Visit note: contract electronics assembler, small-batch boards

They run their own pick-and-place machines on two shifts, at about 1,000 parts an hour each, and pay for every repair. They want a single-nozzle vacuum head that picks a part, turns it and sets it down. The machine moves the head in X and Y and has its own lift drive. The head brings the vertical guide.

**What it must do**
- Carry 15 g at the nozzle interface. The tip supplied is for chips from 2.0 x 1.2 mm, up to 1 g; they have rubber cups for heavier parts.
- Turn endlessly at 500 rpm or more, place within 2 degrees, and find its zero after power-up. It turns for at most a fifth of any minute.
- Keep the tip within 0.1 mm of the turning axis.
- Press with no more than 3.5 N, and absorb 1 mm of error in board height.
- Lift stroke at least 40 mm.
- Show the upward-looking camera a dark ground at least 16 mm across behind the part.

**Room and mass, without cables and hose**
- 155 mm high, 35 mm wide, 45 mm out from the mounting plate.
- The lowest 40 mm passes between feeders: nothing wider than 22 mm there.
- At most 220 g.

**What it meets**
- Flat plate with a vertical row of M4 screws from behind, 20 mm apart.
- Lift arm with two M3 screws, 10 mm apart.
- One 6 mm hose: 60 kPa vacuum, or 0.1 MPa blow-off.
- 24 V DC, 2 A; step and direction signals; two home inputs. The cabinet has room for electronics and valves.

**Upkeep**
- Nozzles are changed by hand, without tools, with no more than 30 N.
- Their own workshop replaces whatever wears.
- Outside below 70 °C in a 30 °C room.

We expect 400 heads a year. The price only works if a head costs us 170 euros or less to make.

# The design

**What the head has to hold**

The part itself is hardly a load: 15 g weighs 0.15 N. The largest force is the operator's hand, 30 N up or down the axis when a nozzle is changed. The hard requirements are the small ones: 0.1 mm at the tip, under 3.5 N on the board, and a body that fits in 35 x 45 mm.

**One axis, or a motor beside it**

A motor beside the spindle with a belt would let me use any motor. But a 20 mm motor, a 14 mm spindle housing and 1 mm between them already fill all 35 mm of the width, before any screw head or tolerance. One behind the other, guide, bracket, motor and spindle come to 10 + 5 + 1 + 20 + 1 + 14 = 51 mm, and I have 45. So the motor sits on the turning axis and the air goes through its shaft.

A 28 mm motor would stand out 10 + 5 + 1.5 + 28 + 3.6 = 48.1 mm with its plug in front, too far. With the plug at the side it would just fit, but at the same length it has (28/20)² = 2 times the section. Stator, rotor core and caps of the 20 mm size weigh about 60 g, so the head would go from 187 to about 247 g. I take the 20 mm size. A servo would report its angle, but it adds an encoder and a dearer drive to a 170 euro head. A two-phase stepper of 1.8 degrees follows step and direction signals through a driver in the cabinet, and 16 microsteps give 3,200 pulses a turn.

Torque: the rotor core has about 12.6 g x (5.75² + 2.75²)/2 = 260 g mm². I allow 600 with shaft, collar and nozzle. Reaching 600 rpm (63 rad/s) in 20 ms then takes 0.0019 N m. The hose swivel's seal takes more, an estimated 0.012 N m. The motor holds 0.04 N m and should have about 0.028 left at 600 rpm, which I still have to test.

**A cushion inside the shaft**

The lift can't stop to a tenth of a millimetre on a warped board, so the nozzle has to give. The simple way is a finished hollow-shaft motor with a spring barrel clamped under it. With 0.03 mm of play over an 8 mm clamp, a tip 32 mm lower leans out by 0.03/8 x 32 = 0.12 mm, and the allowance is gone. So I buy the motor as a wound stator and rotor core, and make the shaft and both end caps. The shaft's lower end is then a ground guide for the cushion.

A holder with a 14 mm plunger slides 1.5 mm in a 3.5 mm bore. The spring gives about 0.9 N/mm and is pressed from 8.8 to 7 mm at rest: 1.6 N at first touch, just under 3 N at the end. Vacuum on the plunger lifts 9.6 mm² x 0.06 N/mm² = 0.6 N of that, so the nozzle still stays down.

A 1 mm pin through the shaft turns the holder and stops it both ways. Only one wall of the holder bears on it; the other is relieved by 0.15 mm, so a pin slightly off the axis can't wedge the plunger. At 30 N the pin sees 30/0.785 = 38 MPa in shear.

The nozzle pushes onto the holder's 4 mm peg. Both fits have 0.01 mm of play. The plunger adds 0.005 + 0.01/13 x 17.5 = 0.018 mm at the tip, the peg 0.005 + 0.01/6.4 x 9.2 = 0.019 mm: 0.038 mm together. With 0.03 mm fits it would be 0.11 mm, so both fits are ground.

Three 2 mm balls, pressed in by a rubber band, latch in a ring groove of the peg. A thread would need tools or a twist against the motor. Blow-off pushes with 12.6 mm² x 0.1 MPa = 1.3 N; I estimate 7 to 14 N to pull the nozzle off when greased and 22 N when dry.

The tip's bore is 1 mm, which a 1.2 mm wide chip still covers. It holds 0.785 mm² x 0.06 = 0.047 N, nearly five times the weight of 1 g. A 4 mm cup holds 0.75 N, five times 15 g. The nozzle also carries the blackened 19 mm disc that the camera sees.

**Guide and bracket**

The plate's M4 screws at 20 mm pitch settle the guide: a 9 mm miniature rail, tapped from behind. The short carriage is 30 mm long, so a 60 mm rail gives 30 mm of stroke and an 80 mm rail 50 mm. I take 80. The hand's 30 N acts 22 mm from the races, 0.66 N m, where this size of block takes about 7.

The bracket is an L: a 5 mm upright on the block and a 4 mm foot under the motor. At the screw counterbores the upright bends with 30 N x 14 mm = 420 N mm on a section of 44 mm³, under 10 MPa. In aluminium the bracket weighs 30 g. Steel would add 57 g and take the head from 187 to 244 g.

With the lift arm unscrewed, the head would slide off the lower end of a plain rail and drop on a hand. So the upright ends in a lip, 9 mm wide and 4 mm thick, that reaches back over the rail and lands on its upper end. That leaves 41 of the 50 mm of stroke. Under the hand's 30 N and 1.5 N of weight the lip bends with 31.5 N x 5.5 mm = 173 N mm on a section of 24 mm³, under 10 MPa. The blow of a falling head isn't in that sum and has still to be worked out.

A die-casting tool at, say, 10,000 euros is 25 euros a head in the first year, a seventh of the cost aim, and the seats would still be machined. So I mill the bracket and both caps from 6061 bar. Shaft, collar, spacer, holder and nozzle are turned, and the flag is laser-cut. The spring is coiled, the rubber band cut from tube and the connector board etched. Guide, bearings, windings, swivel and sensor are bought.

**The air gap**

Teeth this fine need a gap of 0.05 mm, so the caps centre on the stator's own bore with 11.59 mm spigots in 11.6 mm. The front bearing sits against a shoulder of the shaft and is bonded in its cap, so it takes thrust both ways. The rear one floats under a wave washer of 9 N/mm pressed in by 0.7 mm, about 6 N. The shaft is stainless 303, which doesn't short the rotor's magnet.

**Zero, air and wires**

A brass collar on the shaft's top takes the swivel's M5 thread and carries a steel flag. The collar stops on the shaft's end, which sets the flag 1.2 mm above the sensor's lower arm with nothing to adjust. The flag is keyed and bonded, so a new swivel doesn't shift the zero. Motor leads plug in at the front, and the sensor's cable leaves toward the plate. Both are tied to the upright and looped to the machine.

At full current the motor burns 2 x 0.6² x 12.5 = 9 W. The driver halves the current at rest, so a fifth of full duty averages 3.6 W.

**Putting it together, and taking it apart**

The bracket goes onto the guide block first, its shoulder held against the block's side, because the motor hides those screws. The finished motor, with collar and swivel, drops onto the foot and takes four screws from below. Then come sensor, nozzle and plug. The holder can be changed alone; pushing out its pin frees it with the head still on the machine.

**Check against the note**

- Payload: met by suction, 0.75 N with a 4 mm cup for 15 g and 0.047 N at the bare tip for 1 g. Chip size: to be tested; a 1.2 mm wide chip covers the 1 mm bore by only 0.1 mm on each side.
- Speed: to be tested; 600 rpm expected. Endless turning: met, the spindle has no stop and no wires. Zero: met, the flag reaches 11 mm from the axis and cuts the beam at 10.3 mm.
- Angle: to be tested. Seal drag can hold the rotor back by asin(0.012/0.04)/50 = 0.35 degrees, and the pin's slot at its widest allows 0.9 degrees each way while the cushion gives.
- Tip: 0.038 mm from the joints, within 0.1; run-out of shaft and bearings is to be tested.
- Height error: met, 1.5 mm for 1 mm. Force: met with vacuum on, under 3 N. Blow-off adds up to 9.6 mm² x 0.1 MPa = 1 N while the tip is still pressed. With the nozzle's weight that makes 4 N at full travel and just over 3.5 N at 1 mm, so it is missed there. The machine can't tell how far the cushion is pressed in. The head's instructions therefore have it press 1 mm deep on a board of middle height, and lift by 0.7 mm before it opens the blow-off. From full travel that leaves 1.5 - 0.7 = 0.8 mm, and 2.3 + 1 + 0.1 = 3.4 N. On a board 0.5 mm lower than the middle the tip is then 0.2 mm clear and the part drops that far; how true it lands is to be tested. The spring's scatter can use up the last 0.1 N, and a board 0.5 mm high leaves no travel for the lift's own error. So the spring needs a tolerance, and both depths must be worked out anew from it before release.
- Stroke: met, 41 mm for 40, down to where the bracket's lip lands on the rail. Camera ground: met, 19 mm for 16.
- Size: met. Height is 137.3 of 155 mm, and the rail stays within it over the whole stroke; width 31 of 35 mm; depth 40.1 of 45 mm. Below the motor screws 44.8 mm stays slender with the cushion pressed in, 19 mm at its widest, where 40 mm and 22 mm are asked. With the head raised, the 9 mm wide rail also hangs there, behind the nozzle.
- Mass: met, 187 of 220 g by estimate.
- Plate and hose: met, M4 threads 20 mm apart and a 6 mm fitting. Supply: the motor's 9 W draw 0.4 of the 2 A; driver and valves have yet to be added. Whether the home inputs take NPN outputs is a question for the buyer. Lift arm: its holes are met, but arm and screw heads have only 5.5 mm between upright and swivel. Heads 3 mm high leave 2.5 mm for the arm, whose thickness I still need to learn.
- Nozzle change: no tools; the force is to be tested.
- Surface: to be tested; I expect about 58 °C in a 30 °C room.
- Two-shift wear: to be tested. Workshop repair: met for nozzle, holder, swivel and guide, though a new guide block means taking the motor off. Missed for the front bearing, which is bonded in, and for the shaft, whose softer guide wears against the holder: for these the motor is changed whole. How the rear bearing, pressed on the shaft, comes off isn't shown yet and must be worked out. Before release I have to ask the buyer whether a complete motor will do as the spare part; if not, a bearing and a guide that can be exchanged singly have to be worked out.
- Cost: not costed; parts and work must be added up against the 170 euros before release. Milling without moulds, a stepper without encoder and bought guide, windings and swivel serve it.

Some weak spots stay open. Nothing holds the angle without power, so the machine must find zero again after a stop. And the 0.05 mm air gap leaves almost nothing if every size lies at its limit; the motor maker's tolerances must be added to mine, and the fits tightened if the rotor can touch.

Two more need a remedy. With the lift arm unscrewed the head could drop on a hand. The bracket's lip catches it, but only at the bottom, so the head must rest on the lip before the arm is unscrewed. Upward the block can still run off the rail, so the machine must limit the stroke there. If the full 0.5 MPa of a shop line ever reached the nozzle it would push with 6.3 N, close to the lightest latch, and could shoot it at someone's face. So a relief valve goes into the cabinet with the other valves. It sits on the hose, after the tee, and is to hold it to 0.2 MPa, where the push is 12.6 mm² x 0.2 MPa = 2.5 N. Before release it has to be tested at full line pressure.

The model that follows has no front bearing or shaft guide that can be exchanged singly.

design.py (build123d, millimetres) builds the pieces and their assembly, and ends with product, the parts list, where each made piece names the folder of its shop programs. Its other words: bodies: what moves as one, the first standing still; joins: how the copies of a body hold; joints: a tree, each at 0 in the pose drawn; flexible: thin and springy; stops: copies that meet at the end of a range; springs: their two ends; cables: drawn only; order: each copy with the way it comes from, and how far; show: about six seconds of the product at work; stands: false if it is held, hung or bolted down; mounted: what a wall, door or bench holds; comes_out: pulls right out; part_of: the larger machine; carries: the load of its use; yearly: how many are made in a year; spec: the ratings, loads, sizes and flows of such a product; turn: leaves its place by turning; drives: what moves each axis; tools: tool points with their payload; tolerances: datums, sizes and fits that matter, by piece. Part 1 of 2:

FILE: design.py
"""Pick-and-place head: a hollow-shaft stepper turns a vacuum nozzle, on a bracket that the host machine lifts."""

from math import cos, pi, radians, sin, tan

from build123d import *


# Heights named _Z are counted from the motor's mounting face, places named _X and _Y from the turning axis.
FIT = 0.03  # clearance of pilots and sliding fits, taken off the shaft
CLOSE_FIT = 0.01  # likewise, of the caps' spigots, and of the holder's two ground fits, which together keep the tip within 0.04 mm of the axis
BOND_GAP = 0.02  # play of a seat that is filled with retaining compound
LEAD_IN, SMALL_LEAD_IN, EDGE_BREAK = 0.3, 0.2, 0.3
M2, M2_PITCH, M2_CORE, M2_CLEAR = 2, 0.4, 1.6, 2.2
M3, M3_PITCH, M3_CORE, M3_CLEAR = 3, 0.5, 2.5, 3.4
M4, M4_PITCH = 4, 0.7

# Bracket
BRACKET_W = 23
UPRIGHT_T, FOOT_T = 5, 4
BACK_X, FOOT_END_X, BRACKET_TOP_Z = -16.5, 11, 83
STOP_REACH, STOP_T = 7.5, 4  # lip that lands on the rail's upper end, 2.5 mm clear of the host's plate
STOP_Z = BRACKET_TOP_Z - STOP_T
UPRIGHT_FACE_X = BACK_X + UPRIGHT_T
BLOCK_BORE_D, BLOCK_BORE_DEPTH, BLOCK_SCREW_L = 6.2, 2.8, 5  # screws behind the motor, which stop just short of the end of the block's threads
LIFT_HOLES = [(-5, 73), (5, 73)]  # y and z of two M3 threads for the host's lift link
SENSOR_TAP_DEPTH, SENSOR_DRILL_DEPTH = 5, 6.2
DATUM_H, DATUM_L, DATUM_RAMP, DATUM_R = 1.5, 19, 20, 5  # shoulder for the block's reference side: it sets the spindle parallel to the lift
SPOT_FACE_D, SPOT_FACE_DEPTH = 4.2, 0.3  # under the motor screws' heads

# Guide: MGN9 rail with an MGN9C block; heights named _H are counted from the rail's seat
RAIL_L, RAIL_H, RAIL_Z = 80, 6.5, 6.5
RAIL_W, RAIL_PITCH, RAIL_HOLES = 9, 20, 4  # MGN9 face, tapped M4: the host's screws come from behind, clear of the spindle, and enter 5 mm
GUIDE_H, SKIRT_H, BLOCK_L, BLOCK_Z = 10, 2, 19.6, 23
SEAT_X = BACK_X - GUIDE_H
BLOCK_W, BLOCK_HOLES, BLOCK_TAP_DEPTH, BLOCK_DRILL_DEPTH = 20, (10, 15), 3, 3.8  # MGN9C face: four M3, along and across
RELIEF_H, RELIEF_W, RELIEF_DEPTH = 5.4, 1, 0.6  # groove along each side of the block
RETURN_CAP_L, WIPER_L = 4, 1.2
WIPER_SCREW_D, WIPER_SCREW_L, WIPER_SCREW_H, WIPER_SCREW_Y = 1.4, 7, 8.2, 4.5
WIPER_PITCH, WIPER_TAP_DEPTH = 0.3, 2.4
RACE_D, RACE_H, RACE_Y = 1.63, 4.5, 4.7
GUIDE_BALL_D, BALLS_A_ROW, RETURN_R = 1.6, 22, 1.5
CARRIAGE_L = BLOCK_L + 2 * (RETURN_CAP_L + WIPER_L)
HALF_STROKE = (RAIL_L - CARRIAGE_L) / 2
LIFT_RANGE = [RAIL_Z + RAIL_L / 2 - STOP_Z, RAIL_Z - BLOCK_Z + HALF_STROKE]  # from the bracket's lip on the rail to the block's end at the rail's end

# Motor housing; NEMA 8 face: four M2 on a 16 mm square, pilot 15 x 1.5
FRAME, FRAME_CHAMFER, BOLT_SQUARE = 20, 1, 16
PILOT_D, PILOT_H = 15, 1.5
FRONT_CAP_H, STACK_L, REAR_CAP_H = 6, 25.5, 8
REAR_CAP_Z = FRONT_CAP_H + STACK_L
NOTCH_FROM, NOTCH_DEPTH, NOTCH_R = 5.2, 2, 2.5
TIE_SCREW_L, TIE_THREAD_L, MOTOR_SCREW_L = 34, 8, 6  # they enter the front cap 2.5 and 2.3 mm, with 1.2 mm between their tips
SPIGOT_H = 1  # centres each cap in the stator's bore
COIL_ROOM_AF, COIL_ROOM_DEPTH, POCKET_R = 18, 2.4, 1.5
FRONT_HOLE_D, REAR_HOLE_D = 8.5, 7
WINDOW_X, WINDOW_W = 6.1, 12.2  # room for the connector

# Stator: two phases on eight poles of five teeth
STATOR_BORE, YOKE_AF = 11.6, 17.6  # the bore is honed to H6
SPIGOT_D = STATOR_BORE - CLOSE_FIT
POLES, POLE_TEETH, POLE_W, SHOE_D, SHOE_ANGLE = 8, 5, 1.8, 13, 32
LINER_T, BRIDGE_T, FORMER_AF, FORMER_H, LIP_D = 0.2, 0.4, 17, 2.1, 12.2  # insulators
COIL_X, COIL_L, COIL_BUILD = 6.75, 1.7, 1.5
POST_R, POST_D, POST_PIN_D = 8.8, 1.4, 0.9  # two posts carry the connector board
POSTS = [(POST_R * cos(pi / POLES), side * POST_R * sin(pi / POLES)) for side in (1, -1)]

# Rotor: two cups of 50 teeth, half a tooth apart, give 1.8 degrees a step
AIR_GAP, ROTOR_TEETH, TOOTH_GAP, TOOTH_DEPTH = 0.05, 50, 0.4, 0.35  # teeth so fine need this close a gap for their 0.04 N m
TOOTH_ANGLE = 360 / ROTOR_TEETH
CUP_L, CUP_GAP, CORE_BORE, CORE_FLAT_R = 11, 0.5, 5.5, 2.55  # the D-shaped bore passes freely over the rear bearing's seat
MAGNET_D, MAGNET_BORE, MAGNET_L = 9.8, 5.6, 2
BEARING_D, BEARING_W, INNER_RING_D, OUTER_RING_BORE = 10, 4, 6.4, 8.6  # MR105ZZ
BEARING_PITCH_D, BEARING_BALL_D, BEARING_BALLS = 7.5, 1.6, 8
FRONT_SEAT_D = BEARING_D + BOND_GAP  # the front bearing is bonded in and takes the nozzle's thrust both ways; the rear one floats
SHOULDER_D, SHOULDER_L = 6.4, 4  # on the shaft: the core stops on one side of it, the front bearing on the other
SPACER_D, SPACER_BORE, SPACER_L = 6.4, 5.1, 3  # between the core and the rear bearing
WAVE_D, WAVE_BORE, WAVE_T, WAVES, WAVE_TURNS = 9.8, 8, 0.15, 3, 4  # crest to crest, 9 N/mm; it springs back even from solid (11 N, 1230 MPa)
WAVE_FITTED, WAVE_FREE = 1.1, 1.8  # preloads the bearings with 6 N, or 3.5 to 9 N over 0.3 mm of scatter in the stack
ROTOR_Z = FRONT_CAP_H + STACK_L / 2
CORE_L = 2 * CUP_L + CUP_GAP
CORE_Z = ROTOR_Z - CORE_L / 2
SHOULDER_Z = CORE_Z - SHOULDER_L
FRONT_BEARING_Z = SHOULDER_Z - BEARING_W
REAR_BEARING_Z = CORE_Z + CORE_L + SPACER_L
REAR_SEAT_DEPTH = REAR_BEARING_Z + BEARING_W + WAVE_FITTED - REAR_CAP_Z

# Shaft
SHAFT_D = 5
AIR_BORE, SHAFT_FOOT_Z, SHAFT_TOP_Z, NOSE_L = 2, -34.6, 46.5, 0.6  # the top has a slender lead-in for the collar's O-ring
JOURNAL_D, JOURNAL_RUN_IN = SHAFT_D + 0.005, 0.5  # k5, under the bearings, each entered over a taper
JOURNAL_Z = (FRONT_BEARING_Z, REAR_BEARING_Z + BEARING_W)
CORE_SEAT_D, CORE_SEAT_TOP_Z = CORE_BORE - BOND_GAP, CORE_Z + CORE_L - 0.5  # ends inside the core, so that the spacer bears on the cup
UNDERCUT_W, UNDERCUT_D = 0.8, 4.8  # the grinding wheel runs out on both sides of the shoulder
FLAT_DEPTH, FLAT_W = 0.2, 3  # for the collar's set screws

# Cushion: the nozzle's holder slides in the shaft against a spring, which sets the force of placing at 1.6 to 2.9 N
CUSHION_TRAVEL, PLUNGER_D, PLUNGER_L = 1.5, 3.5, 14  # the close fit of the plunger is also its seal
PLUNGER_TOP_Z = SHAFT_FOOT_Z + PLUNGER_L
GUIDE_BORE_L, SPRING_ROOM_D = 17, 3.3
SPRING_D, SPRING_WIRE, SPRING_COILS, SPRING_FITTED, SPRING_FREE = 3.1, 0.35, 7, 7, 8.8  # 0.9 N/mm; the vacuum lifts 0.6 N of its preload
KEY_PIN_D, KEY_PIN_PRESS, KEY_PIN_Z = 1, 0.01, PLUNGER_TOP_Z - 2  # turns the holder and stops it both ways; the slot's round end centres it at rest
KEY_RELIEF = 0.15  # round the slot in one wall: the other alone bears on the pin, so a pin that lies off the axis can't wedge the plunger
BYPASS_D, BYPASS_L = 2.5, 5  # the air passes on both sides of the pin, through three times the area of the tip's bore
PEG_D, PEG_FOOT_Z, PEG_TOP_Z = 4, -44, SHAFT_FOOT_Z - CUSHION_TRAVEL - 0.1  # the holder's end, which the nozzle is pushed onto

# Seals: one O-ring lies in the collar, squeezed 18%, and one in the nozzle, squeezed 15%, each beyond the cross holes
SEAL_CORD, GROOVE_D, GROOVE_W, COLLAR_SEAL_Z = 1, 6.6, 1.3, SHAFT_TOP_Z - 1.5
NOZZLE_GROOVE_D, NOZZLE_SEAL_Z = 5.7, PEG_FOOT_Z + 2.9

# Collar and home flag
COLLAR_Z, COLLAR_L = 40.5, 10.8
HUB_D, HUB_L, TAPER_L, NECK_D = 10.5, 4, 1, 8
SET_SCREW_D, SET_SCREW_L, SET_SCREW_Z = 2.5, 4, 42.3
SET_SCREW_ANGLES = (180, 90)  # the second is on the far side
FLAG_PILOT_D, FLAG_PILOT_H, FLAG_FLAT_R, FLAG_PLAY = 6.8, 0.8, 3.05, 0.06  # a flat keys the flag; the pilot stands above it and alone bears the gasket
PORT_D, PORT_PITCH, PORT_THREAD_L = 5, 0.8, 4.5  # M5 pneumatic port, ISO 16030
FLAG_T, FLAG_D, FLAG_W, FLAG_REACH = 0.6, 8.6, 3.4, 11  # its tip sweeps the whole of the sensor's beam, 0.5 mm clear of its base and of the upright
FLAG_Z = COLLAR_Z + COLLAR_L
COLLAR_SOCKET_L = SHAFT_TOP_Z - COLLAR_Z  # it stops on the shaft's end, which puts the flag 1.2 mm over the sensor's lower arm

# Swivel: rotary push-in fitting, M5 to 6 mm hose; heights from the underside of its hexagon
GASKET_D, GASKET_T = 7.8, 0.5
SWIVEL_Z = FLAG_Z + FLAG_PILOT_H + GASKET_T
HEX_AF, HEX_H, HEX_TURN = 8, 5.5, 12
SLEEVE_D, SLEEVE_FROM = 10, 6
BARREL_D, BARREL_FROM = 12, 9.5
WAIST_D, WAIST_FROM = 7.5, 18.3
HEAD_D, HEAD_FROM, HEAD_TOP = 10.8, 19.6, 30
RELEASE_D, RELEASE_FROM, RELEASE_TOP = 9.6, 31, 32.7
STEM_D, STEM_BORE, STEM_THREAD_L, STEM_RIB_FROM, STEM_TOP, SLEEVE_TOP = 4, 2.5, 3.5, 13, 15.8, 16
SWIVEL_BEARING_D, SWIVEL_BEARING_W, SWIVEL_BEARINGS_FROM = 8, 3, (6.5, 10)
SWIVEL_SEAL_W, SWIVEL_SEAL_FROM = 1.5, 14
HOSE_D, COLLET_D, COLLET_FROM, GRIP_T = 6, 8, 26, 0.3

# Nozzle
NOZZLE_TOP_Z, TIP_Z = -34.5, -52
FACE_HEIGHT = -TIP_Z
BAND_D, BAND_L = 8.6, 5.5
DISC_D, CROWN_D, CROWN_FOOT_D, DISC_TOP_Z, RIM_Z, RIM_T = 19, 14.6, 16, -40.6, -41.2, 0.5
CONE_D, CONE_Z, STEP_L = 5, -44.7, 0.6
TIP_ROOT_D, TIP_D = 2.6, 1.6
NOZZLE_NECK_D, BAND_STRETCH, TIP_BORE, THROAT_Z = 6.7, 0.4, 1, -45
BARB_D, BARB_L = 7.2, 0.7  # keeps the band on the neck
SKIRT_BORE = 5.4  # the nozzle's top rises over the shaft's end as the cushion gives
DETENT_Z, DETENT_ANGLES, DETENT_BALL_D = -38.5, (30, 150, 270), 2  # three balls latch in a ring groove of the holder, at any angle
DETENT_ROOT_D, DETENT_FLANK = 3.1, 20  # of that groove and of the holder's nose: too flat to wedge a ball, even dry
DRILL_POINT, POCKET_TIP_R, BALL_POCKET_D = 118, 1.4, 2.05  # the pockets' points keep the balls captive
DETENT_DRAW = 0.15  # the groove lies this much above the balls, which so draw the nozzle onto the holder's end
DETENT_BALL_R = DETENT_ROOT_D / 2 + DETENT_BALL_D / 2 / cos(radians(DETENT_FLANK)) + DETENT_DRAW * tan(radians(DETENT_FLANK))

# Home sensor, two holes 8 mm apart
SENSOR_X, SENSOR_Z, SENSOR_HOLE_PITCH = BACK_X + UPRIGHT_T / 2, 53.1, 8
SENSOR_W, SENSOR_H, SENSOR_BASE_T, SENSOR_EAR = 12, 13.4, 6, 3
SENSOR_CABLE_D, SENSOR_NOTCH, LENS_W = 2.7, 1.2, 1.4
SENSOR_ARM, SENSOR_SLOT, SENSOR_SCREW_L = 6, 6, 10
BEAM_INSET, BEAM_SLIT = (2.5, 1.5), (0.8, 1.2)  # from the side and the end of an arm

# Motor connector: six ways at 1.5 mm pitch, four used
SOCKET_END_X, SOCKET_FOOT_Z, SOCKET_TOP_Z, LEAD_D = 13, 30.5, 36.7, 1.1
WAYS, WAY_PITCH, SOCKET_W, SOCKET_BACK_X = 6, 1.5, 12, 9.2
BOARD_Z, BOARD_W, BOARD_T, BOARD_R, BOARD_PLAY = 35.5, 9.7, 0.8, 0.4, 0.2
SOLDER_W, SOLDER_ROOM = 8, 1  # over the coil ends' joints, between the cap's corner notches
EAR_SPAN, EAR_X, EAR_R = WINDOW_W - 2 * POCKET_R, WINDOW_X + POCKET_R, POCKET_R - BOARD_PLAY  # two ears take the plug's pull into the rear cap
WINDOW_DEPTH = BOARD_Z + BOARD_PLAY - REAR_CAP_Z
EAR_DEPTH, SOLDER_DEPTH = WINDOW_DEPTH + BOARD_T, BOARD_Z + BOARD_T + SOLDER_ROOM - REAR_CAP_Z
PIN_X, PIN_HOLE_D, POST_HOLE_D = 11, 0.7, 1
COIL_PAD_X, COIL_PAD_PITCH, COIL_HOLE_D = 7.5, 1.2, 0.5
PLUG_X, PLUG_Z, PLUG_W, PLUG_H, PLUG_L, PLUG_GRIP = 10.6, 33.3, 9.6, 3, 3, 0.06
WAYS_Y = [(way - (WAYS - 1) / 2) * WAY_PITCH for way in range(WAYS)]
COIL_PADS_Y = [(pad - 1.5) * COIL_PAD_PITCH for pad in range(4)]

CAP_SCREW_HEADS = {M2: (3.8, 2, 1.5), M3: (5.5, 3, 2.5)}  # ISO 4762: across, high, key
UP = (Align.CENTER, Align.CENTER, Align.MIN)
DOWN = (Align.CENTER, Align.CENTER, Align.MAX)


# ---------------------------------------------------------------- shared sketches

def half_section(*points):
    """The half section of a round piece, from (diameter, z) corners."""
    with BuildSketch(Plane.XZ) as section:
        with BuildLine():
            Polyline(*[(d / 2, z) for d, z in points], close=True)
        make_face()
    return section.sketch


def octagon(across_flats):
    with BuildSketch() as shape:
        RegularPolygon(across_flats / 2, POLES, major_radius=False, rotation=180 / POLES)
    return shape.sketch


def motor_frame():
    with BuildSketch() as frame:
        Rectangle(FRAME, FRAME)
        chamfer(frame.vertices(), FRAME_CHAMFER)
    return frame.sketch


def coil_room():
    """The channel in a cap that takes the ends of the coils."""
    with BuildSketch() as room:
        add(octagon(COIL_ROOM_AF))
        fillet(room.vertices(), POCKET_R)
        Circle(SPIGOT_D / 2, mode=Mode.SUBTRACT)
    return room.sketch


def board_ears(r):
    with BuildSketch() as ears:
        with Locations((EAR_X, 0)):
            SlotCenterToCenter(EAR_SPAN, 2 * r, rotation=90)
    return ears.sketch


def pole_shoes(inner_d, outer_d):
    with BuildSketch() as shoes:
        spread = outer_d * tan(radians(SHOE_ANGLE / 2))
        with PolarLocations(0, POLES):
            Polygon((0, 0), (outer_d, -spread), (outer_d, spread), align=None)
        Circle(outer_d / 2, mode=Mode.INTERSECT)
        Circle(inner_d / 2, mode=Mode.SUBTRACT)
    return shoes.sketch


def wheel_of_poles(rim, rim_af, pole_w, shoe_bore, shoe_d):
    """A rim with eight necks that end in shoes: the stator's iron, and the former that covers it."""
    with BuildSketch() as wheel:
        add(rim)
        add(octagon(rim_af), mode=Mode.SUBTRACT)
        neck_from, neck_to = (shoe_bore + shoe_d) / 4, rim_af / 2 + 0.1
        with PolarLocations((neck_from + neck_to) / 2, POLES):
            Rectangle(neck_to - neck_from, pole_w)
        add(pole_shoes(shoe_bore, shoe_d))
    return wheel.sketch


def lamination():
    return wheel_of_poles(motor_frame(), YOKE_AF, POLE_W, STATOR_BORE, SHOE_D)


def saddle(width, foot, top, play):
    """A section that straddles the rail; x is the height over the rail's seat."""
    with BuildSketch() as section:
        with Locations(((foot + top) / 2, 0)):
            Rectangle(top - foot, width)
        chamfer(section.vertices(), EDGE_BREAK)
        Rectangle(2 * (RAIL_H + play), RAIL_W + 2 * play, mode=Mode.SUBTRACT)
    return section.sketch


def d_shape(d, flat_r, angle=0):
    """A circle with one flat, which faces that way."""
    with BuildSketch() as shape:
        Circle(d / 2)
        with PolarLocations(flat_r + d / 2, 1, angle):
            Rectangle(d, d, mode=Mode.SUBTRACT)
    return shape.sketch


def point_length(d):
    """How far a drill's point runs ahead of its full diameter."""
    return d / 2 / tan(radians(DRILL_POINT / 2))


def radial(angle, radius, z):
    """A place at that radius whose z axis points away from the turning axis."""
    return Rot(0, 0, angle) * Pos(radius, 0, z) * Rot(0, 90, 0)


def drilled(d, length):
    """The half section of a drilled hole, with its point at the origin."""
    return half_section((0, 0), (d, point_length(d)), (d, length), (0, length))


# ---------------------------------------------------------------- made pieces

BRACKET_OUTLINE = [(BACK_X, -FOOT_T), (BACK_X, BRACKET_TOP_Z), (UPRIGHT_FACE_X, BRACKET_TOP_Z),
                   (UPRIGHT_FACE_X, 0), (FOOT_END_X, 0), (FOOT_END_X, -FOOT_T)]
DATUM_FOOT_L = DATUM_L + 2 * DATUM_H / tan(radians(DATUM_RAMP))
DATUM_OUTLINE = [BRACKET_OUTLINE[0], (BACK_X, BLOCK_Z - DATUM_FOOT_L / 2), (BACK_X - DATUM_H, BLOCK_Z - DATUM_L / 2),
                 (BACK_X - DATUM_H, BLOCK_Z + DATUM_L / 2), (BACK_X, BLOCK_Z + DATUM_FOOT_L / 2), *BRACKET_OUTLINE[1:]]
BOLTS = [(sx * BOLT_SQUARE / 2, sy * BOLT_SQUARE / 2) for sx, sy in ((1, 1), (-1, 1), (-1, -1), (1, -1))]
BLOCK_SCREWS = [(sy * BLOCK_HOLES[1] / 2, BLOCK_Z + sz * BLOCK_HOLES[0] / 2) for sy, sz in ((1, 1), (-1, 1), (-1, -1), (1, -1))]
SENSOR_SCREWS_Z = [SENSOR_Z + side * SENSOR_HOLE_PITCH / 2 for side in (-1, 1)]


def make_bracket():
    with BuildPart() as bracket:
        with BuildSketch(Plane.XZ):
            with BuildLine():
                Polyline(*BRACKET_OUTLINE, close=True)
            make_face()
        extrude(amount=BRACKET_W / 2, both=True)
        # the shoulder along the far side of the guide block
        with BuildSketch(Plane.XZ.offset(-BRACKET_W / 2)) as far_side:
            with BuildLine():
                Polyline(*DATUM_OUTLINE, close=True)
            make_face()
            fillet(far_side.vertices().group_by(Axis.X)[1].sort_by(Axis.Y)[1:-1], DATUM_R)
        extrude(amount=(BRACKET_W - BLOCK_W) / 2)
        sides = bracket.faces().filter_by(Axis.Y).sort_by(Axis.Y)
        chamfer(sides[0].edges() + sides[-1].edges(), EDGE_BREAK)
        # the lip that stops the lift at the bottom
        with Locations((BACK_X, 0, STOP_Z)):
            Box(STOP_REACH, RAIL_W, STOP_T, align=(Align.MAX, Align.CENTER, Align.MIN))
        chamfer(bracket.faces().sort_by(Axis.X)[0].edges(), EDGE_BREAK)
        # the motor's seat
        CounterSinkHole(PILOT_D / 2, PILOT_D / 2 + LEAD_IN, FOOT_T, 90)
        with Locations(*[Pos(x, y, -FOOT_T) * Rot(180, 0, 0) for x, y in BOLTS]):
            CounterBoreHole(M2_CLEAR / 2, SPOT_FACE_D / 2, SPOT_FACE_DEPTH, FOOT_T)
        # screws into the guide block
        with Locations(*[Pos(UPRIGHT_FACE_X, y, z) * Rot(0, 90, 0) for y, z in BLOCK_SCREWS]):
            CounterBoreHole(M3_CLEAR / 2, BLOCK_BORE_D / 2, BLOCK_BORE_DEPTH, UPRIGHT_T)
        # M3 threads for the host's lift link
        with Locations(*[Pos(UPRIGHT_FACE_X, y, z) * Rot(0, 90, 0) for y, z in LIFT_HOLES]):
            Hole(M3 / 2, UPRIGHT_T)
        # M2 threads for the sensor, in the near edge
        with Locations(*[Pos(SENSOR_X, -BRACKET_W / 2, z) * Rot(90, 0, 0) for z in SENSOR_SCREWS_Z]):
            CounterBoreHole(M2_CORE / 2, M2 / 2, SENSOR_TAP_DEPTH, SENSOR_DRILL_DEPTH)
    return bracket.part


def make_front_cap():
    """Origin on the mounting face. Tie screws and mounting screws share its four M2 threads."""
    spigot_top = FRONT_CAP_H + SPIGOT_H
    with BuildPart() as cap:
        extrude(motor_frame(), FRONT_CAP_H)
        extrude(Pos(0, 0, FRONT_CAP_H) * coil_room(), -COIL_ROOM_DEPTH, mode=Mode.SUBTRACT)
        Cylinder(SPIGOT_D / 2, spigot_top, align=UP)
        Cylinder((PILOT_D - FIT) / 2, PILOT_H, align=DOWN)
        chamfer(cap.edges().group_by(Axis.Z)[0], LEAD_IN)
        with Locations((0, 0, FRONT_BEARING_Z)):
            Cylinder(FRONT_SEAT_D / 2, spigot_top - FRONT_BEARING_Z, align=UP, mode=Mode.SUBTRACT)
        chamfer(cap.edges().group_by(Axis.Z)[-1], SMALL_LEAD_IN)
        Hole(FRONT_HOLE_D / 2)
        with Locations(*BOLTS):
            Hole(M2 / 2)
    return cap.part


def make_rear_cap():
    """Origin on the face that lies on the stator."""
    with BuildPart() as cap:
        extrude(motor_frame(), REAR_CAP_H)
        extrude(coil_room(), COIL_ROOM_DEPTH, mode=Mode.SUBTRACT)
        Cylinder(SPIGOT_D / 2, SPIGOT_H, align=DOWN)
        with Locations((0, 0, -SPIGOT_H)):
            Cylinder(BEARING_D / 2, SPIGOT_H + REAR_SEAT_DEPTH, align=UP, mode=Mode.SUBTRACT)
        chamfer(cap.edges().group_by(Axis.Z)[0], SMALL_LEAD_IN)
        Hole(REAR_HOLE_D / 2)
        for width, depth in ((WINDOW_W, WINDOW_DEPTH), (BOARD_W + 2 * BOARD_PLAY, EAR_DEPTH), (SOLDER_W, SOLDER_DEPTH)):
            with BuildSketch():  # windows for the socket, the board and its solder
                with Locations((WINDOW_X + FRAME / 2, 0)):
                    RectangleRounded(FRAME, width, POCKET_R)
            extrude(amount=depth, mode=Mode.SUBTRACT)
        extrude(board_ears(POCKET_R), EAR_DEPTH, mode=Mode.SUBTRACT)
        with BuildSketch(Plane.XY.offset(REAR_CAP_H)):  # corners cut down for the tie screws' heads
            with GridLocations(2 * NOTCH_FROM + FRAME, 2 * NOTCH_FROM + FRAME, 2, 2):
                RectangleRounded(FRAME, FRAME, NOTCH_R)
        extrude(amount=-NOTCH_DEPTH, mode=Mode.SUBTRACT)
        with Locations(*BOLTS):
            Hole(M2_CLEAR / 2)
    return cap.part


SHAFT_END_D = SHAFT_D - FIT
SHAFT_FRONT = [(SHAFT_END_D - 2 * SMALL_LEAD_IN, SHAFT_FOOT_Z), (SHAFT_END_D, SHAFT_FOOT_Z + SMALL_LEAD_IN),
               (SHAFT_END_D, JOURNAL_Z[0] - JOURNAL_RUN_IN), (JOURNAL_D, JOURNAL_Z[0]), (JOURNAL_D, SHOULDER_Z)]
SHAFT_REAR = [(SHAFT_END_D - 2 * SMALL_LEAD_IN, SHAFT_TOP_Z), (SHAFT_END_D, SHAFT_TOP_Z - NOSE_L),
              (SHAFT_END_D, JOURNAL_Z[1] + JOURNAL_RUN_IN), (JOURNAL_D, JOURNAL_Z[1]),
              (JOURNAL_D, CORE_SEAT_TOP_Z), (CORE_SEAT_D, CORE_SEAT_TOP_Z - NOSE_L), (CORE_SEAT_D, CORE_Z)]


def make_hollow_shaft():
    """Hard-drawn tube, non-magnetic so that it doesn't short the rotor's magnet. Origin at the height of the motor's mounting face."""
    with BuildPart() as shaft:
        revolve(half_section((AIR_BORE, SHAFT_FOOT_Z), *SHAFT_FRONT, (SHOULDER_D, SHOULDER_Z), (SHOULDER_D, CORE_Z), *SHAFT_REAR[::-1],
                             (AIR_BORE, SHAFT_TOP_Z)), Axis.Z)
        with BuildSketch(Plane.XZ):
            with Locations((UNDERCUT_D / 2, SHOULDER_Z - UNDERCUT_W), (UNDERCUT_D / 2, CORE_Z)):
                Rectangle(1, UNDERCUT_W, align=Align.MIN)
        revolve(axis=Axis.Z, mode=Mode.SUBTRACT)
        # flats for the rotor core and for the collar's set screws
        with Locations(radial(SET_SCREW_ANGLES[0], CORE_FLAT_R - BOND_GAP, ROTOR_Z)):
            Box(CORE_L, SHAFT_D, 1, align=UP, mode=Mode.SUBTRACT)
        with Locations(*[radial(angle, SHAFT_D / 2 - FLAT_DEPTH, SET_SCREW_Z) for angle in SET_SCREW_ANGLES]):
            Box(FLAT_W, SHAFT_D, 1, align=UP, mode=Mode.SUBTRACT)
        # the holder's guide, the room for its spring, and the hole for its pin
        with Locations(Pos(0, 0, SHAFT_FOOT_Z) * Rot(180, 0, 0)):
            CounterSinkHole(PLUNGER_D / 2, PLUNGER_D / 2 + SMALL_LEAD_IN, GUIDE_BORE_L, 90)
            Hole(SPRING_ROOM_D / 2, PLUNGER_L + SPRING_FITTED)
        with Locations(radial(0, 0, KEY_PIN_Z)):
            Hole((KEY_PIN_D - KEY_PIN_PRESS) / 2)
    return shaft.part


FLANK_L = (PEG_D - CLOSE_FIT - DETENT_ROOT_D) / 2 / tan(radians(DETENT_FLANK))
RING_GROOVE_Z = DETENT_Z + DETENT_DRAW
HOLDER_PEG = [(DETENT_ROOT_D, PEG_FOOT_Z), (PEG_D - CLOSE_FIT, PEG_FOOT_Z + FLANK_L), (PEG_D - CLOSE_FIT, RING_GROOVE_Z - FLANK_L),
              (DETENT_ROOT_D, RING_GROOVE_Z), (PEG_D - CLOSE_FIT, RING_GROOVE_Z + FLANK_L), (PEG_D - CLOSE_FIT, PEG_TOP_Z)]
HOLDER_PLUNGER = [(PLUNGER_D - CLOSE_FIT - 2 * SMALL_LEAD_IN, PLUNGER_TOP_Z), (PLUNGER_D - CLOSE_FIT, PLUNGER_TOP_Z - NOSE_L), (PLUNGER_D - CLOSE_FIT, PEG_TOP_Z)]
KEY_SLOT_W, KEY_SLOT_L, KEY_SLOT_Z = KEY_PIN_D + FIT, KEY_PIN_D + CUSHION_TRAVEL, KEY_PIN_Z - CUSHION_TRAVEL / 2


def make_nozzle_holder():
    """Hardened against the detent balls."""
    with BuildPart() as holder:
        revolve(half_section((AIR_BORE, PEG_FOOT_Z), *HOLDER_PEG, *HOLDER_PLUNGER[::-1], (AIR_BORE, PLUNGER_TOP_Z)), Axis.Z)
        revolve(Pos(0, 0, PLUNGER_TOP_Z - BYPASS_L - point_length(BYPASS_D)) * drilled(BYPASS_D, PLUNGER_L), Axis.Z, mode=Mode.SUBTRACT)
        for way, relief in ((-1, 0), (1, KEY_RELIEF)):  # the wall that keys, and the wall that clears the pin
            with BuildSketch(Plane.YZ):
                with Locations((0, KEY_SLOT_Z)):
                    SlotOverall(KEY_SLOT_L + 2 * relief, KEY_SLOT_W + 2 * relief, rotation=90)
            extrude(amount=way * PLUNGER_D, mode=Mode.SUBTRACT)
    return holder.part


def make_cushion_spring():
    """At its fitted length, between the plunger's top and the floor of the shaft's bore"""
    with BuildPart() as spring:
        Cylinder(SPRING_D / 2, SPRING_FITTED, align=UP)
        Hole(SPRING_D / 2 - SPRING_WIRE)
    return spring.part


def make_spacer():
    with BuildPart() as spacer:
        Cylinder(SPACER_D / 2, SPACER_L, align=UP)
        Hole(SPACER_BORE / 2)
    return spacer.part


COLLAR_PROFILE = [(HUB_D - 2 * EDGE_BREAK, 0), (HUB_D, EDGE_BREAK), (HUB_D, HUB_L), (NECK_D, HUB_L + TAPER_L),
                  (NECK_D, COLLAR_L), (FLAG_PILOT_D, COLLAR_L), (FLAG_PILOT_D, COLLAR_L + FLAG_PILOT_H)]


def make_collar():
    """Joins the shaft to the swivel, and centres and keys the flag."""
    top, core_d = COLLAR_L + FLAG_PILOT_H, PORT_D - PORT_PITCH
    with BuildPart() as collar:
        revolve(half_section((core_d, 0), *COLLAR_PROFILE, (core_d, top)), Axis.Z)
        with Locations((FLAG_FLAT_R + NECK_D / 2, 0, COLLAR_L)):
            Box(NECK_D, NECK_D, FLAG_PILOT_H, align=UP, mode=Mode.SUBTRACT)
        with Locations(Rot(180, 0, 0)):
            CounterSinkHole(SHAFT_D / 2, SHAFT_D / 2 + LEAD_IN, COLLAR_SOCKET_L, 90)
        with Locations((0, 0, top)):
            Cylinder(PORT_D / 2, PORT_THREAD_L, align=DOWN, mode=Mode.SUBTRACT)
        with Locations((0, 0, COLLAR_SEAL_Z - COLLAR_Z)):
            Cylinder(GROOVE_D / 2, GROOVE_W, mode=Mode.SUBTRACT)
        with Locations(*[radial(angle, 0, SET_SCREW_Z - COLLAR_Z) for angle in SET_SCREW_ANGLES]):
            Cylinder(SET_SCREW_D / 2, HUB_D, align=UP, mode=Mode.SUBTRACT)
    return collar.part


def make_home_flag():
    with BuildPart() as flag:
        with BuildSketch():
            Circle(FLAG_D / 2)
            Rectangle(FLAG_REACH, FLAG_W, align=(Align.MIN, Align.CENTER))
            Circle(FLAG_REACH, mode=Mode.INTERSECT)
            add(d_shape(FLAG_PILOT_D + 2 * FLAG_PLAY, FLAG_FLAT_R + FLAG_PLAY), mode=Mode.SUBTRACT)
        extrude(amount=FLAG_T)
    return flag.part


BAND_Z = NOZZLE_TOP_Z - BAND_L
NOZZLE_BACK = [(BARB_D - 2 * LEAD_IN, NOZZLE_TOP_Z), (BARB_D, NOZZLE_TOP_Z - LEAD_IN), (BARB_D, BAND_Z),
               (BAND_D, BAND_Z), (BAND_D + 2 * (BAND_Z - DISC_TOP_Z), DISC_TOP_Z), (CROWN_D, DISC_TOP_Z), (CROWN_FOOT_D, RIM_Z), (DISC_D, RIM_Z)]
NOZZLE_FRONT = [(TIP_D, TIP_Z), (TIP_ROOT_D, CONE_Z - STEP_L), (CONE_D, CONE_Z - STEP_L), (CONE_D, CONE_Z), (DISC_D, RIM_Z - RIM_T)]


def make_nozzle():
    """Same origin as the holder, whose end it seats on. Hardened against the parts that it places. The disc is the dark ground for the host's camera."""
    with BuildPart() as nozzle:
        revolve(half_section((TIP_BORE, NOZZLE_TOP_Z), *NOZZLE_BACK, *NOZZLE_FRONT[::-1], (TIP_BORE, TIP_Z)), Axis.Z)
        with BuildSketch(Plane.XZ):  # the neck, behind the barb
            with Locations((NOZZLE_NECK_D / 2, BAND_Z)):
                Rectangle(1, BAND_L - BARB_L, align=Align.MIN)
        revolve(axis=Axis.Z, mode=Mode.SUBTRACT)
        with Locations((0, 0, NOZZLE_TOP_Z)):
            CounterSinkHole(SKIRT_BORE / 2, SKIRT_BORE / 2 + LEAD_IN, NOZZLE_TOP_Z - PEG_TOP_Z, 90)
        with Locations((0, 0, PEG_TOP_Z)):
            CounterSinkHole(PEG_D / 2, PEG_D / 2 + SMALL_LEAD_IN, PEG_TOP_Z - PEG_FOOT_Z, 90)
        with Locations((0, 0, NOZZLE_SEAL_Z)):
            Cylinder(NOZZLE_GROOVE_D / 2, GROOVE_W, mode=Mode.SUBTRACT)
        revolve(Pos(0, 0, THROAT_Z) * drilled(AIR_BORE, NOZZLE_TOP_Z - THROAT_Z), Axis.Z, mode=Mode.SUBTRACT)
        for angle in DETENT_ANGLES:
            pocket = radial(angle, POCKET_TIP_R, DETENT_Z)
            revolve(pocket * drilled(BALL_POCKET_D, NOZZLE_NECK_D), Axis(pocket), mode=Mode.SUBTRACT)
    return nozzle.part


def make_nozzle_band():
    """Sleeve of 90 Shore A rubber, stretched over the nozzle's neck: it presses each detent ball in with about 3 N."""
    with BuildPart() as band:
        Cylinder(BAND_D / 2, BAND_L, align=UP)
        Hole((NOZZLE_NECK_D - BAND_STRETCH) / 2)
    return band.part


def make_connector_board():
    """Takes the four coil ends to the socket. Origin on the turning axis."""
    with BuildPart() as board:
        with BuildSketch() as outline:
            add(board_ears(EAR_R))
            with Locations((EAR_X, 0)):
                Rectangle(SOCKET_END_X - EAR_X, BOARD_W, align=(Align.MIN, Align.CENTER))
            fillet(outline.vertices().filter_by(lambda corner: corner.X > EAR_X + EAR_R / 2), BOARD_R)
        extrude(amount=BOARD_T)
        with Locations(*POSTS):
            Hole(POST_HOLE_D / 2)
        with Locations(*[(PIN_X, y) for y in WAYS_Y]):
            Hole(PIN_HOLE_D / 2)
        with Locations(*[(COIL_PAD_X, y) for y in COIL_PADS_Y]):
            Hole(COIL_HOLE_D / 2)
    return board.part


# ---------------------------------------------------------------- bought: motor parts

def make_stator_stack():
    gap_angles = [(gap - (POLE_TEETH - 2) / 2) * TOOTH_ANGLE for gap in range(POLE_TEETH - 1)]
    with BuildPart() as stack:
        with BuildSketch():
            add(lamination())
            for angle in gap_angles:
                with PolarLocations(STATOR_BORE / 2, POLES, angle):
                    Rectangle(2 * TOOTH_DEPTH, TOOTH_GAP, mode=Mode.SUBTRACT)
            with Locations(*BOLTS):
                Circle(M2_CLEAR / 2, mode=Mode.SUBTRACT)
        extrude(amount=STACK_L)
    return stack.part


def make_front_insulator():
    """Origin on the stack's end. It lines half the length of the slots and keeps the coils in."""
    former = wheel_of_poles(octagon(YOKE_AF), FORMER_AF, POLE_W + 2 * LINER_T, LIP_D, SHOE_D + 2 * LINER_T)
    with BuildPart() as insulator:
        extrude(former, BRIDGE_T)
        with BuildSketch():  # outer wall and inner lips
            add(octagon(YOKE_AF))
            add(octagon(FORMER_AF), mode=Mode.SUBTRACT)
            add(pole_shoes(LIP_D, SHOE_D + 2 * LINER_T))
        extrude(amount=FORMER_H)
        with BuildSketch():  # slot liners
            add(former)
            add(lamination(), mode=Mode.SUBTRACT)
        extrude(amount=-STACK_L / 2)
    return insulator.part


def make_rear_insulator():
    post_h = BOARD_Z - REAR_CAP_Z
    with BuildPart() as insulator:
        add(make_front_insulator())
        with Locations(*POSTS):
            Cylinder(POST_D / 2, post_h, align=UP)
            Cylinder(POST_PIN_D / 2, post_h + BOARD_T, align=UP)
    return insulator.part


def make_coil():
    """On the pole that points along x; origin on the axis, in the middle of the stack."""
    core_w, core_l = POLE_W + 2 * LINER_T, STACK_L + 2 * BRIDGE_T
    with BuildPart() as coil:
        with BuildSketch(Plane.YZ.offset(COIL_X)):
            RectangleRounded(core_w + 2 * COIL_BUILD, core_l + 2 * COIL_BUILD, COIL_BUILD)
            Rectangle(core_w, core_l, mode=Mode.SUBTRACT)
        extrude(amount=COIL_L)
    return coil.part


def make_rotor_cup():
    """Origin on the end that is recessed for the magnet. The teeth stand a quarter pitch from the flat, so two cups face to face are half a tooth apart."""
    rotor_r = STATOR_BORE / 2 - AIR_GAP
    with BuildPart() as cup:
        with BuildSketch():
            Circle(rotor_r)
            with PolarLocations(rotor_r, ROTOR_TEETH, TOOTH_ANGLE / 4):
                Rectangle(2 * TOOTH_DEPTH, TOOTH_GAP, mode=Mode.SUBTRACT)
            add(d_shape(CORE_BORE, CORE_FLAT_R, SET_SCREW_ANGLES[0]), mode=Mode.SUBTRACT)
        extrude(amount=CUP_L)
        Cylinder(MAGNET_D / 2, (MAGNET_L - CUP_GAP) / 2, align=UP, mode=Mode.SUBTRACT)
    return cup.part


def ring(outer_d, bore, length):
    with BuildPart() as part:
        Cylinder(outer_d / 2, length, align=UP)
        Hole(bore / 2)
    return part.part


def make_rotor_magnet():
    return ring(MAGNET_D, MAGNET_BORE, MAGNET_L)


def make_bearing_inner_ring():
    with BuildPart() as inner:
        Cylinder(INNER_RING_D / 2, BEARING_W, align=UP)
        Hole(SHAFT_D / 2)
        with Locations((0, 0, BEARING_W / 2)):
            Torus(BEARING_PITCH_D / 2, BEARING_BALL_D / 2 + 0.01, mode=Mode.SUBTRACT)
    return inner.part


def make_bearing_outer_ring():
    """With its balls and its two sunk shields."""
    sunk, shield_t = 0.3, 0.2
    with BuildPart() as outer:
        Cylinder(BEARING_D / 2, BEARING_W, align=UP)
        Hole(OUTER_RING_BORE / 2)
        with Locations((0, 0, sunk), (0, 0, BEARING_W - sunk - shield_t)):
            add(ring(OUTER_RING_BORE + 0.4, INNER_RING_D + 0.2, shield_t))
        with Locations((0, 0, BEARING_W / 2)):
            with PolarLocations(BEARING_PITCH_D / 2, BEARING_BALLS):
                Sphere(BEARING_BALL_D / 2)
    return outer.part


def make_wave_washer():
    """Its turns lie crest to crest. Drawn nearly as fitted, a little into the bearing and the cap. Origin in the middle plane."""
    height = WAVE_FITTED + 2 * WAVE_T
    pitch, span = height / WAVE_TURNS, (WAVE_D + WAVE_BORE) / 4 * sin(radians(135 / WAVES))
    with BuildPart() as washer:
        Cylinder(WAVE_D / 2, height)
        Hole(WAVE_BORE / 2)
        for row in range(WAVE_TURNS + 1):
            z = row * pitch - height / 2
            with BuildSketch(*[Plane.YZ.rotated((0, 0, (wave + row / 2) * 360 / WAVES)) for wave in range(WAVES)]):  # the gaps between two turns
                with BuildLine():
                    for side in (-1, 1):
                        ThreePointArc((-span, z), (0, z + side * (pitch - WAVE_T)), (span, z))
                make_face()
            extrude(amount=WAVE_D, mode=Mode.SUBTRACT)
    return washer.part


def make_motor_socket():
    """Hangs under the connector board. Its back lies in the rear cap's window, and its shoulders take the plug's push."""
    shoulder, sole = FRAME / 2 + 0.1, REAR_CAP_Z + 0.1
    with BuildPart() as socket:
        with BuildSketch(Plane.XZ):
            with BuildLine():
                Polyline((SOCKET_BACK_X, sole), (shoulder, sole), (shoulder, SOCKET_FOOT_Z), (SOCKET_END_X, SOCKET_FOOT_Z), (SOCKET_END_X, SOCKET_TOP_Z),
                         (shoulder, SOCKET_TOP_Z), (shoulder, BOARD_Z), (SOCKET_BACK_X, BOARD_Z), close=True)
            make_face()
        extrude(amount=SOCKET_W / 2, both=True)
        with Locations((SOCKET_END_X, 0, BOARD_Z)):
            Box(FRAME, BOARD_W + 2 * BOARD_PLAY, SOCKET_TOP_Z - BOARD_Z, align=UP, mode=Mode.SUBTRACT)
        with Locations(*[(PIN_X, y, BOARD_Z) for y in WAYS_Y]):
            Cylinder(0.25, BOARD_T + 0.3, align=UP)
        extrude(plug_section(PLUG_W - PLUG_GRIP), PLUG_L, mode=Mode.SUBTRACT)
    return socket.part


def plug_section(width):
    """Two ribs under the plug key it in the socket."""
    with BuildSketch(Plane.YZ.offset(PLUG_X)) as section:
        with Locations((0, PLUG_Z)):
            Rectangle(width, PLUG_H)
        with Locations(*[(side * (width - 1) / 2, PLUG_Z - PLUG_H / 2) for side in (-1, 1)]):
            Rectangle(1, 1)
    return section.sketch


def make_motor_plug():
    with BuildPart() as plug:
        extrude(plug_section(PLUG_W), PLUG_L)
        with Locations(*[Pos(PLUG_X + PLUG_L, y, PLUG_Z) * Rot(0, 90, 0) for y in WAYS_Y]):
            Hole(LEAD_D / 2 + 0.05, PLUG_L / 2)
    return plug.part


# ---------------------------------------------------------------- bought: guide (x is the height over the rail's seat)

RAIL_THREADS_Z = [(hole - (RAIL_HOLES - 1) / 2) * RAIL_PITCH for hole in range(RAIL_HOLES)]


def make_rail():
    with BuildPart() as rail:
        with BuildSketch() as section:
            Rectangle(RAIL_H, RAIL_W, align=(Align.MIN, Align.CENTER))
            chamfer(section.vertices(), EDGE_BREAK)
            with Locations((RACE_H, RACE_Y), (RACE_H, -RACE_Y)):
                Circle(RACE_D / 2, mode=Mode.SUBTRACT)
                Rectangle(0.5, RACE_D + 0.3, mode=Mode.SUBTRACT)  # relief at the bottom of each race
            with Locations((RACE_H, RAIL_W / 2), (RACE_H, -RAIL_W / 2)):  # the races' eased edges
                Polygon((-1.1, 0), (0, -0.6), (1.1, 0), (0, 0.6), align=None, mode=Mode.SUBTRACT)
        extrude(amount=RAIL_L / 2, both=True)
        with Locations(*[Pos(RAIL_H, 0, z) * Rot(0, 90, 0) for z in RAIL_THREADS_Z]):  # MGN9 face: M4 threads for the host's screws
            Hole(M4 / 2)
    return rail.part


WIPER_SCREWS = [(WIPER_SCREW_H, side * WIPER_SCREW_Y) for side in (-1, 1)]


def make_guide_block():
    with BuildPart() as block:
        with BuildSketch():
            add(saddle(BLOCK_W, SKIRT_H, GUIDE_H, 0.4))
            with Locations(*[(RACE_H, side * y) for side in (-1, 1) for y in (RACE_Y, RACE_Y + 2 * RETURN_R)]):
                Circle(RACE_D / 2, mode=Mode.SUBTRACT)
            with Locations((RELIEF_H, BLOCK_W / 2), (RELIEF_H, -BLOCK_W / 2)):
                Rectangle(RELIEF_W, 2 * RELIEF_DEPTH, mode=Mode.SUBTRACT)
        extrude(amount=BLOCK_L / 2, both=True)
        with Locations(Pos(GUIDE_H, 0, 0) * Rot(0, 90, 0)):
            with GridLocations(*BLOCK_HOLES, 2, 2):
                CounterBoreHole(M3_CORE / 2, M3 / 2, BLOCK_TAP_DEPTH, BLOCK_DRILL_DEPTH)
        with Locations(*[(x, y, end * BLOCK_L / 2) for x, y in WIPER_SCREWS for end in (-1, 1)]):
            Hole(WIPER_SCREW_D / 2, WIPER_TAP_DEPTH)
    return block.part


def make_return_cap():
    """Turns each row of balls from the race into the return bore."""
    with BuildPart() as cap:
        extrude(saddle(BLOCK_W - 0.2, SKIRT_H - 0.2, GUIDE_H - 0.3, 0.3), RETURN_CAP_L)
        with Locations(*[Pos(RACE_H, side * (RACE_Y + RETURN_R), 0) * Rot(0, 90, 0) for side in (-1, 1)]):
            Torus(RETURN_R, RACE_D / 2, mode=Mode.SUBTRACT)
        with Locations((GUIDE_H - 2, BLOCK_W / 2, 0), (GUIDE_H - 2, -BLOCK_W / 2, 0)):  # latch slots
            Box(2.6, 1, 1, mode=Mode.SUBTRACT)
        with Locations(*WIPER_SCREWS):
            Hole(WIPER_SCREW_D / 2)
    return cap.part


def make_wiper():
    with BuildPart() as wiper:
        extrude(saddle(BLOCK_W - 0.2, SKIRT_H - 0.2, GUIDE_H - 0.3, 0.05), WIPER_L)
        with Locations(*WIPER_SCREWS):
            Hole(WIPER_SCREW_D / 2)
    return wiper.part


def ball_circuit(side):
    """The places of one endless row: up the race, round the cap, and down the return bore."""
    half = BLOCK_L + pi * RETURN_R
    for ball in range(BALLS_A_ROW):
        lap, run = divmod(ball * 2 * half / BALLS_A_ROW, half)
        turn = max(run - BLOCK_L, 0) / RETURN_R
        y, z = -RETURN_R * cos(turn), min(run, BLOCK_L) - BLOCK_L / 2 + RETURN_R * sin(turn)
        way = -1 if lap else 1
        yield Pos(RACE_H, side * (RACE_Y + RETURN_R + way * y), way * z)


# ---------------------------------------------------------------- bought: swivel and sensor

def make_port_gasket():
    return ring(GASKET_D, PORT_D, GASKET_T)


def make_swivel_bearing():
    return ring(SWIVEL_BEARING_D, STEM_D + 0.02, SWIVEL_BEARING_W)


def make_swivel_seal():
    """Drawn at its free size, a little into the stem and the sleeve."""
    return ring(SWIVEL_BEARING_D + 0.2, STEM_D - 0.4, SWIVEL_SEAL_W)


def make_hose_grip():
    """A toothed spring ring that bites the hose until the release ring pushes it open."""
    with BuildPart() as grip:
        with BuildSketch():
            Circle(COLLET_D / 2)
            Circle(HOSE_D / 2 - 0.2, mode=Mode.SUBTRACT)
            with PolarLocations(HOSE_D / 2, 8):
                Rectangle(1, 0.5, mode=Mode.SUBTRACT)
        extrude(amount=GRIP_T)
    return grip.part


def make_swivel_stem():
    with BuildPart() as stem:
        with BuildSketch():
            RegularPolygon(HEX_AF / 2, 6, major_radius=False)
        extrude(amount=HEX_H)
        revolve(half_section((0, 0), (HEX_AF - 0.2, 0), (HEX_AF + 2, 0.6), (HEX_AF + 2, HEX_H - 0.6), (HEX_AF - 0.2, HEX_H), (0, HEX_H)), Axis.Z, mode=Mode.INTERSECT)
        Cylinder(PORT_D / 2, STEM_THREAD_L, align=DOWN)
        chamfer(stem.edges().group_by(Axis.Z)[0], 0.4)
        Cylinder(STEM_D / 2 + 0.5, SWIVEL_BEARINGS_FROM[0], align=UP)
        with Locations((0, 0, STEM_RIB_FROM)):  # the bearings lie between this rib and the shoulder
            Cylinder(STEM_D / 2 + 0.5, 0.5, align=UP)
        Cylinder(STEM_D / 2, STEM_TOP, align=UP)
        Hole(STEM_BORE / 2)
    return stem.part

def make_swivel_sleeve():
    """The plated housing of the swivel's bearings and rotary seal."""
    bead = SLEEVE_FROM + 1.2
    with BuildPart() as sleeve:
        revolve(half_section((STEM_D + 2, SLEEVE_FROM), (SLEEVE_D - 1.2, SLEEVE_FROM), (SLEEVE_D, SLEEVE_FROM + 0.6), (SLEEVE_D, bead - 0.2),
                             (SLEEVE_D - 0.4, bead), (SLEEVE_D, bead + 0.2), (SLEEVE_D, SLEEVE_TOP), (SWIVEL_BEARING_D, SLEEVE_TOP),
                             (SWIVEL_BEARING_D, SWIVEL_BEARINGS_FROM[0]), (STEM_D + 2, SWIVEL_BEARINGS_FROM[0])), Axis.Z)
    return sleeve.part


def make_swivel_body():
    with BuildPart() as body:
        revolve(half_section((SLEEVE_D, BARREL_FROM), (BARREL_D, BARREL_FROM), (BARREL_D, WAIST_FROM), (WAIST_D, WAIST_FROM), (WAIST_D, HEAD_FROM),
                             (HEAD_D, HEAD_FROM), (HEAD_D, HEAD_TOP), (COLLET_D, HEAD_TOP), (COLLET_D, COLLET_FROM), (HOSE_D, COLLET_FROM),
                             (HOSE_D, HEAD_FROM + 1), (STEM_D, HEAD_FROM + 1), (STEM_D, SLEEVE_TOP), (SLEEVE_D, SLEEVE_TOP)), Axis.Z)
        fillet(body.edges().filter_by(GeomType.CIRCLE).filter_by(lambda edge: edge.radius > SLEEVE_D / 2 + 0.1), 0.5)
        fillet(body.edges().filter_by(GeomType.CIRCLE).filter_by(lambda edge: abs(edge.radius - WAIST_D / 2) < 0.01), 0.5)  # the waist's blends
    return body.part


def make_release_ring():
    with BuildPart() as release:
        revolve(half_section((HOSE_D + 0.1, COLLET_FROM + GRIP_T), (COLLET_D, COLLET_FROM + GRIP_T), (COLLET_D, RELEASE_FROM), (RELEASE_D, RELEASE_FROM),
                             (RELEASE_D, RELEASE_TOP), (HOSE_D + 0.7, RELEASE_TOP), (HOSE_D + 0.1, RELEASE_TOP - LEAD_IN)), Axis.Z)
        fillet(release.edges().filter_by(GeomType.CIRCLE).group_by(SortBy.RADIUS)[-1], 0.5)
    return release.part


def make_home_sensor():
    """Origin on its mounting face, between the screws. The beam crosses the slot between the two arms."""
    right = SENSOR_W - SENSOR_EAR
    outer_face = Plane.XZ.offset(SENSOR_BASE_T)
    with BuildPart() as sensor:
        with BuildSketch(Plane.XZ) as base:
            with Locations((-SENSOR_EAR, 0)):
                Rectangle(SENSOR_W, SENSOR_H, align=(Align.MIN, Align.CENTER))
            fillet(base.vertices().group_by(Axis.X)[0], 1)
            with Locations((-SENSOR_EAR, 0)):  # the cable leaves by this notch
                Rectangle(2 * SENSOR_NOTCH, SENSOR_CABLE_D + 1.3, mode=Mode.SUBTRACT)
            with GridLocations(0, SENSOR_HOLE_PITCH, 1, 2):
                Circle(M2_CLEAR / 2, mode=Mode.SUBTRACT)
        extrude(amount=SENSOR_BASE_T)
        with BuildSketch(Plane.XZ):
            with Locations((right - SENSOR_ARM / 2, 0)):
                Rectangle(SENSOR_ARM, SENSOR_H)
                Rectangle(SENSOR_ARM, SENSOR_SLOT, mode=Mode.SUBTRACT)
        extrude(amount=-SENSOR_ARM)
        chamfer(sensor.faces().sort_by(Axis.Y)[0].outer_wire().edges(), 0.25)
        with Locations((right - BEAM_INSET[0], SENSOR_ARM - BEAM_INSET[1], 0)):  # the beam's two slits
            Box(*BEAM_SLIT, SENSOR_SLOT + 1, mode=Mode.SUBTRACT)
        with Locations((right, -LENS_W / 2, 0)):  # the sunk lens strip between base and arms
            Box(0.4, LENS_W, SENSOR_H, mode=Mode.SUBTRACT)
        with BuildSketch(outer_face):  # four moulded studs in their rings
            with Locations((right - 3.4, 0)):
                with GridLocations(4, SENSOR_H - 2.8, 2, 2):
                    Circle(1.05)
                    Circle(0.8, mode=Mode.SUBTRACT)
                    Circle(0.3)
            with Locations((right - 2.5, 0)):  # label panel
                Rectangle(2.6, SENSOR_H - 5.4)
            with Locations((right - 3.4, SENSOR_H / 2 - 1.4)):  # latch slot between the upper studs
                Rectangle(1.5, 0.7)
            with Locations((1.3, 0)):  # indicator window
                Rectangle(1.8, 1)
        extrude(amount=-0.25, mode=Mode.SUBTRACT)
    return sensor.part


# ---------------------------------------------------------------- bought: standard parts

def hex_key(across_flats, z):
    with BuildSketch(Plane.XY.offset(z)) as key:
        RegularPolygon(across_flats / 2, 6, major_radius=False)
    return key.sketch


def make_cap_screw(d, length):
    head_d, head_h, key = CAP_SCREW_HEADS[d]
    with BuildPart() as screw:
        Cylinder(head_d / 2, head_h, align=UP)
        Cylinder(d / 2, length, align=DOWN)
        chamfer(screw.edges().group_by(Axis.Z)[0] + screw.edges().group_by(Axis.Z)[-1], d / 10)
        extrude(hex_key(key, head_h), -0.55 * head_h, mode=Mode.SUBTRACT)
    return screw.part


def make_pan_screw(d, length, head_d, head_h):
    with BuildPart() as screw:
        Cylinder(head_d / 2, head_h, align=UP)
        fillet(screw.edges().group_by(Axis.Z)[-1], 0.6 * head_h)
        Cylinder(d / 2, length, align=DOWN)
        chamfer(screw.edges().group_by(Axis.Z)[0], d / 10)
        with BuildSketch(Plane.XY.offset(head_h)):
            Rectangle(head_d / 2, head_d / 8)
            Rectangle(head_d / 8, head_d / 2)
        extrude(amount=-0.6 * head_h, mode=Mode.SUBTRACT)
    return screw.part


def make_set_screw():
    with BuildPart() as screw:
        Cylinder(SET_SCREW_D / 2, SET_SCREW_L, align=DOWN)
        chamfer(screw.edges().group_by(Axis.Z)[0], 0.3)
        extrude(hex_key(1.3, 0), -1.2, mode=Mode.SUBTRACT)
    return screw.part


def make_ball(d):
    with BuildPart() as ball:
        Sphere(d / 2)
    return ball.part


def make_o_ring(bore):
    with BuildPart() as seal:
        Torus((bore + SEAL_CORD) / 2, SEAL_CORD / 2)
    return seal.part


def make_key_pin():
    """Its ends lie flush in the shaft"""
    with BuildPart() as pin:
        Cylinder(KEY_PIN_D / 2, SHAFT_D, align=UP)
        chamfer(pin.edges().filter_by(GeomType.CIRCLE), KEY_PIN_D / 10)
    return pin.part


def at(z, x=0, y=0):
    """A place in the product, from a height over the motor's mounting face."""
    return Pos(x, y, FACE_HEIGHT + z)


if __name__ == "__main__":
    over = Rot(180, 0, 0)
    on_rail, on_block = at(RAIL_Z, SEAT_X), at(BLOCK_Z, SEAT_X)
    block_ends = [on_block * way * Pos(0, 0, BLOCK_L / 2) for way in (over, Rot())]
    bearings = [at(FRONT_BEARING_Z), at(REAR_BEARING_Z)]
    return_cap, wiper, guide_ball = make_return_cap(), make_wiper(), make_ball(GUIDE_BALL_D)
    coil, cup, inner_ring, outer_ring = make_coil(), make_rotor_cup(), make_bearing_inner_ring(), make_bearing_outer_ring()
    wiper_screw, tie_screw = make_pan_screw(WIPER_SCREW_D, WIPER_SCREW_L, 2.6, 0.9), make_pan_screw(M2, TIE_SCREW_L, 4, 1.6)
    block_screw, motor_screw, sensor_screw = make_cap_screw(M3, BLOCK_SCREW_L), make_cap_screw(M2, MOTOR_SCREW_L), make_cap_screw(M2, SENSOR_SCREW_L)
    set_screw, detent_ball = make_set_screw(), make_ball(DETENT_BALL_D)
    swivel_bearing = make_swivel_bearing()

    assembly = Compound(children=[
        on_rail * make_rail(),  # Rail-1
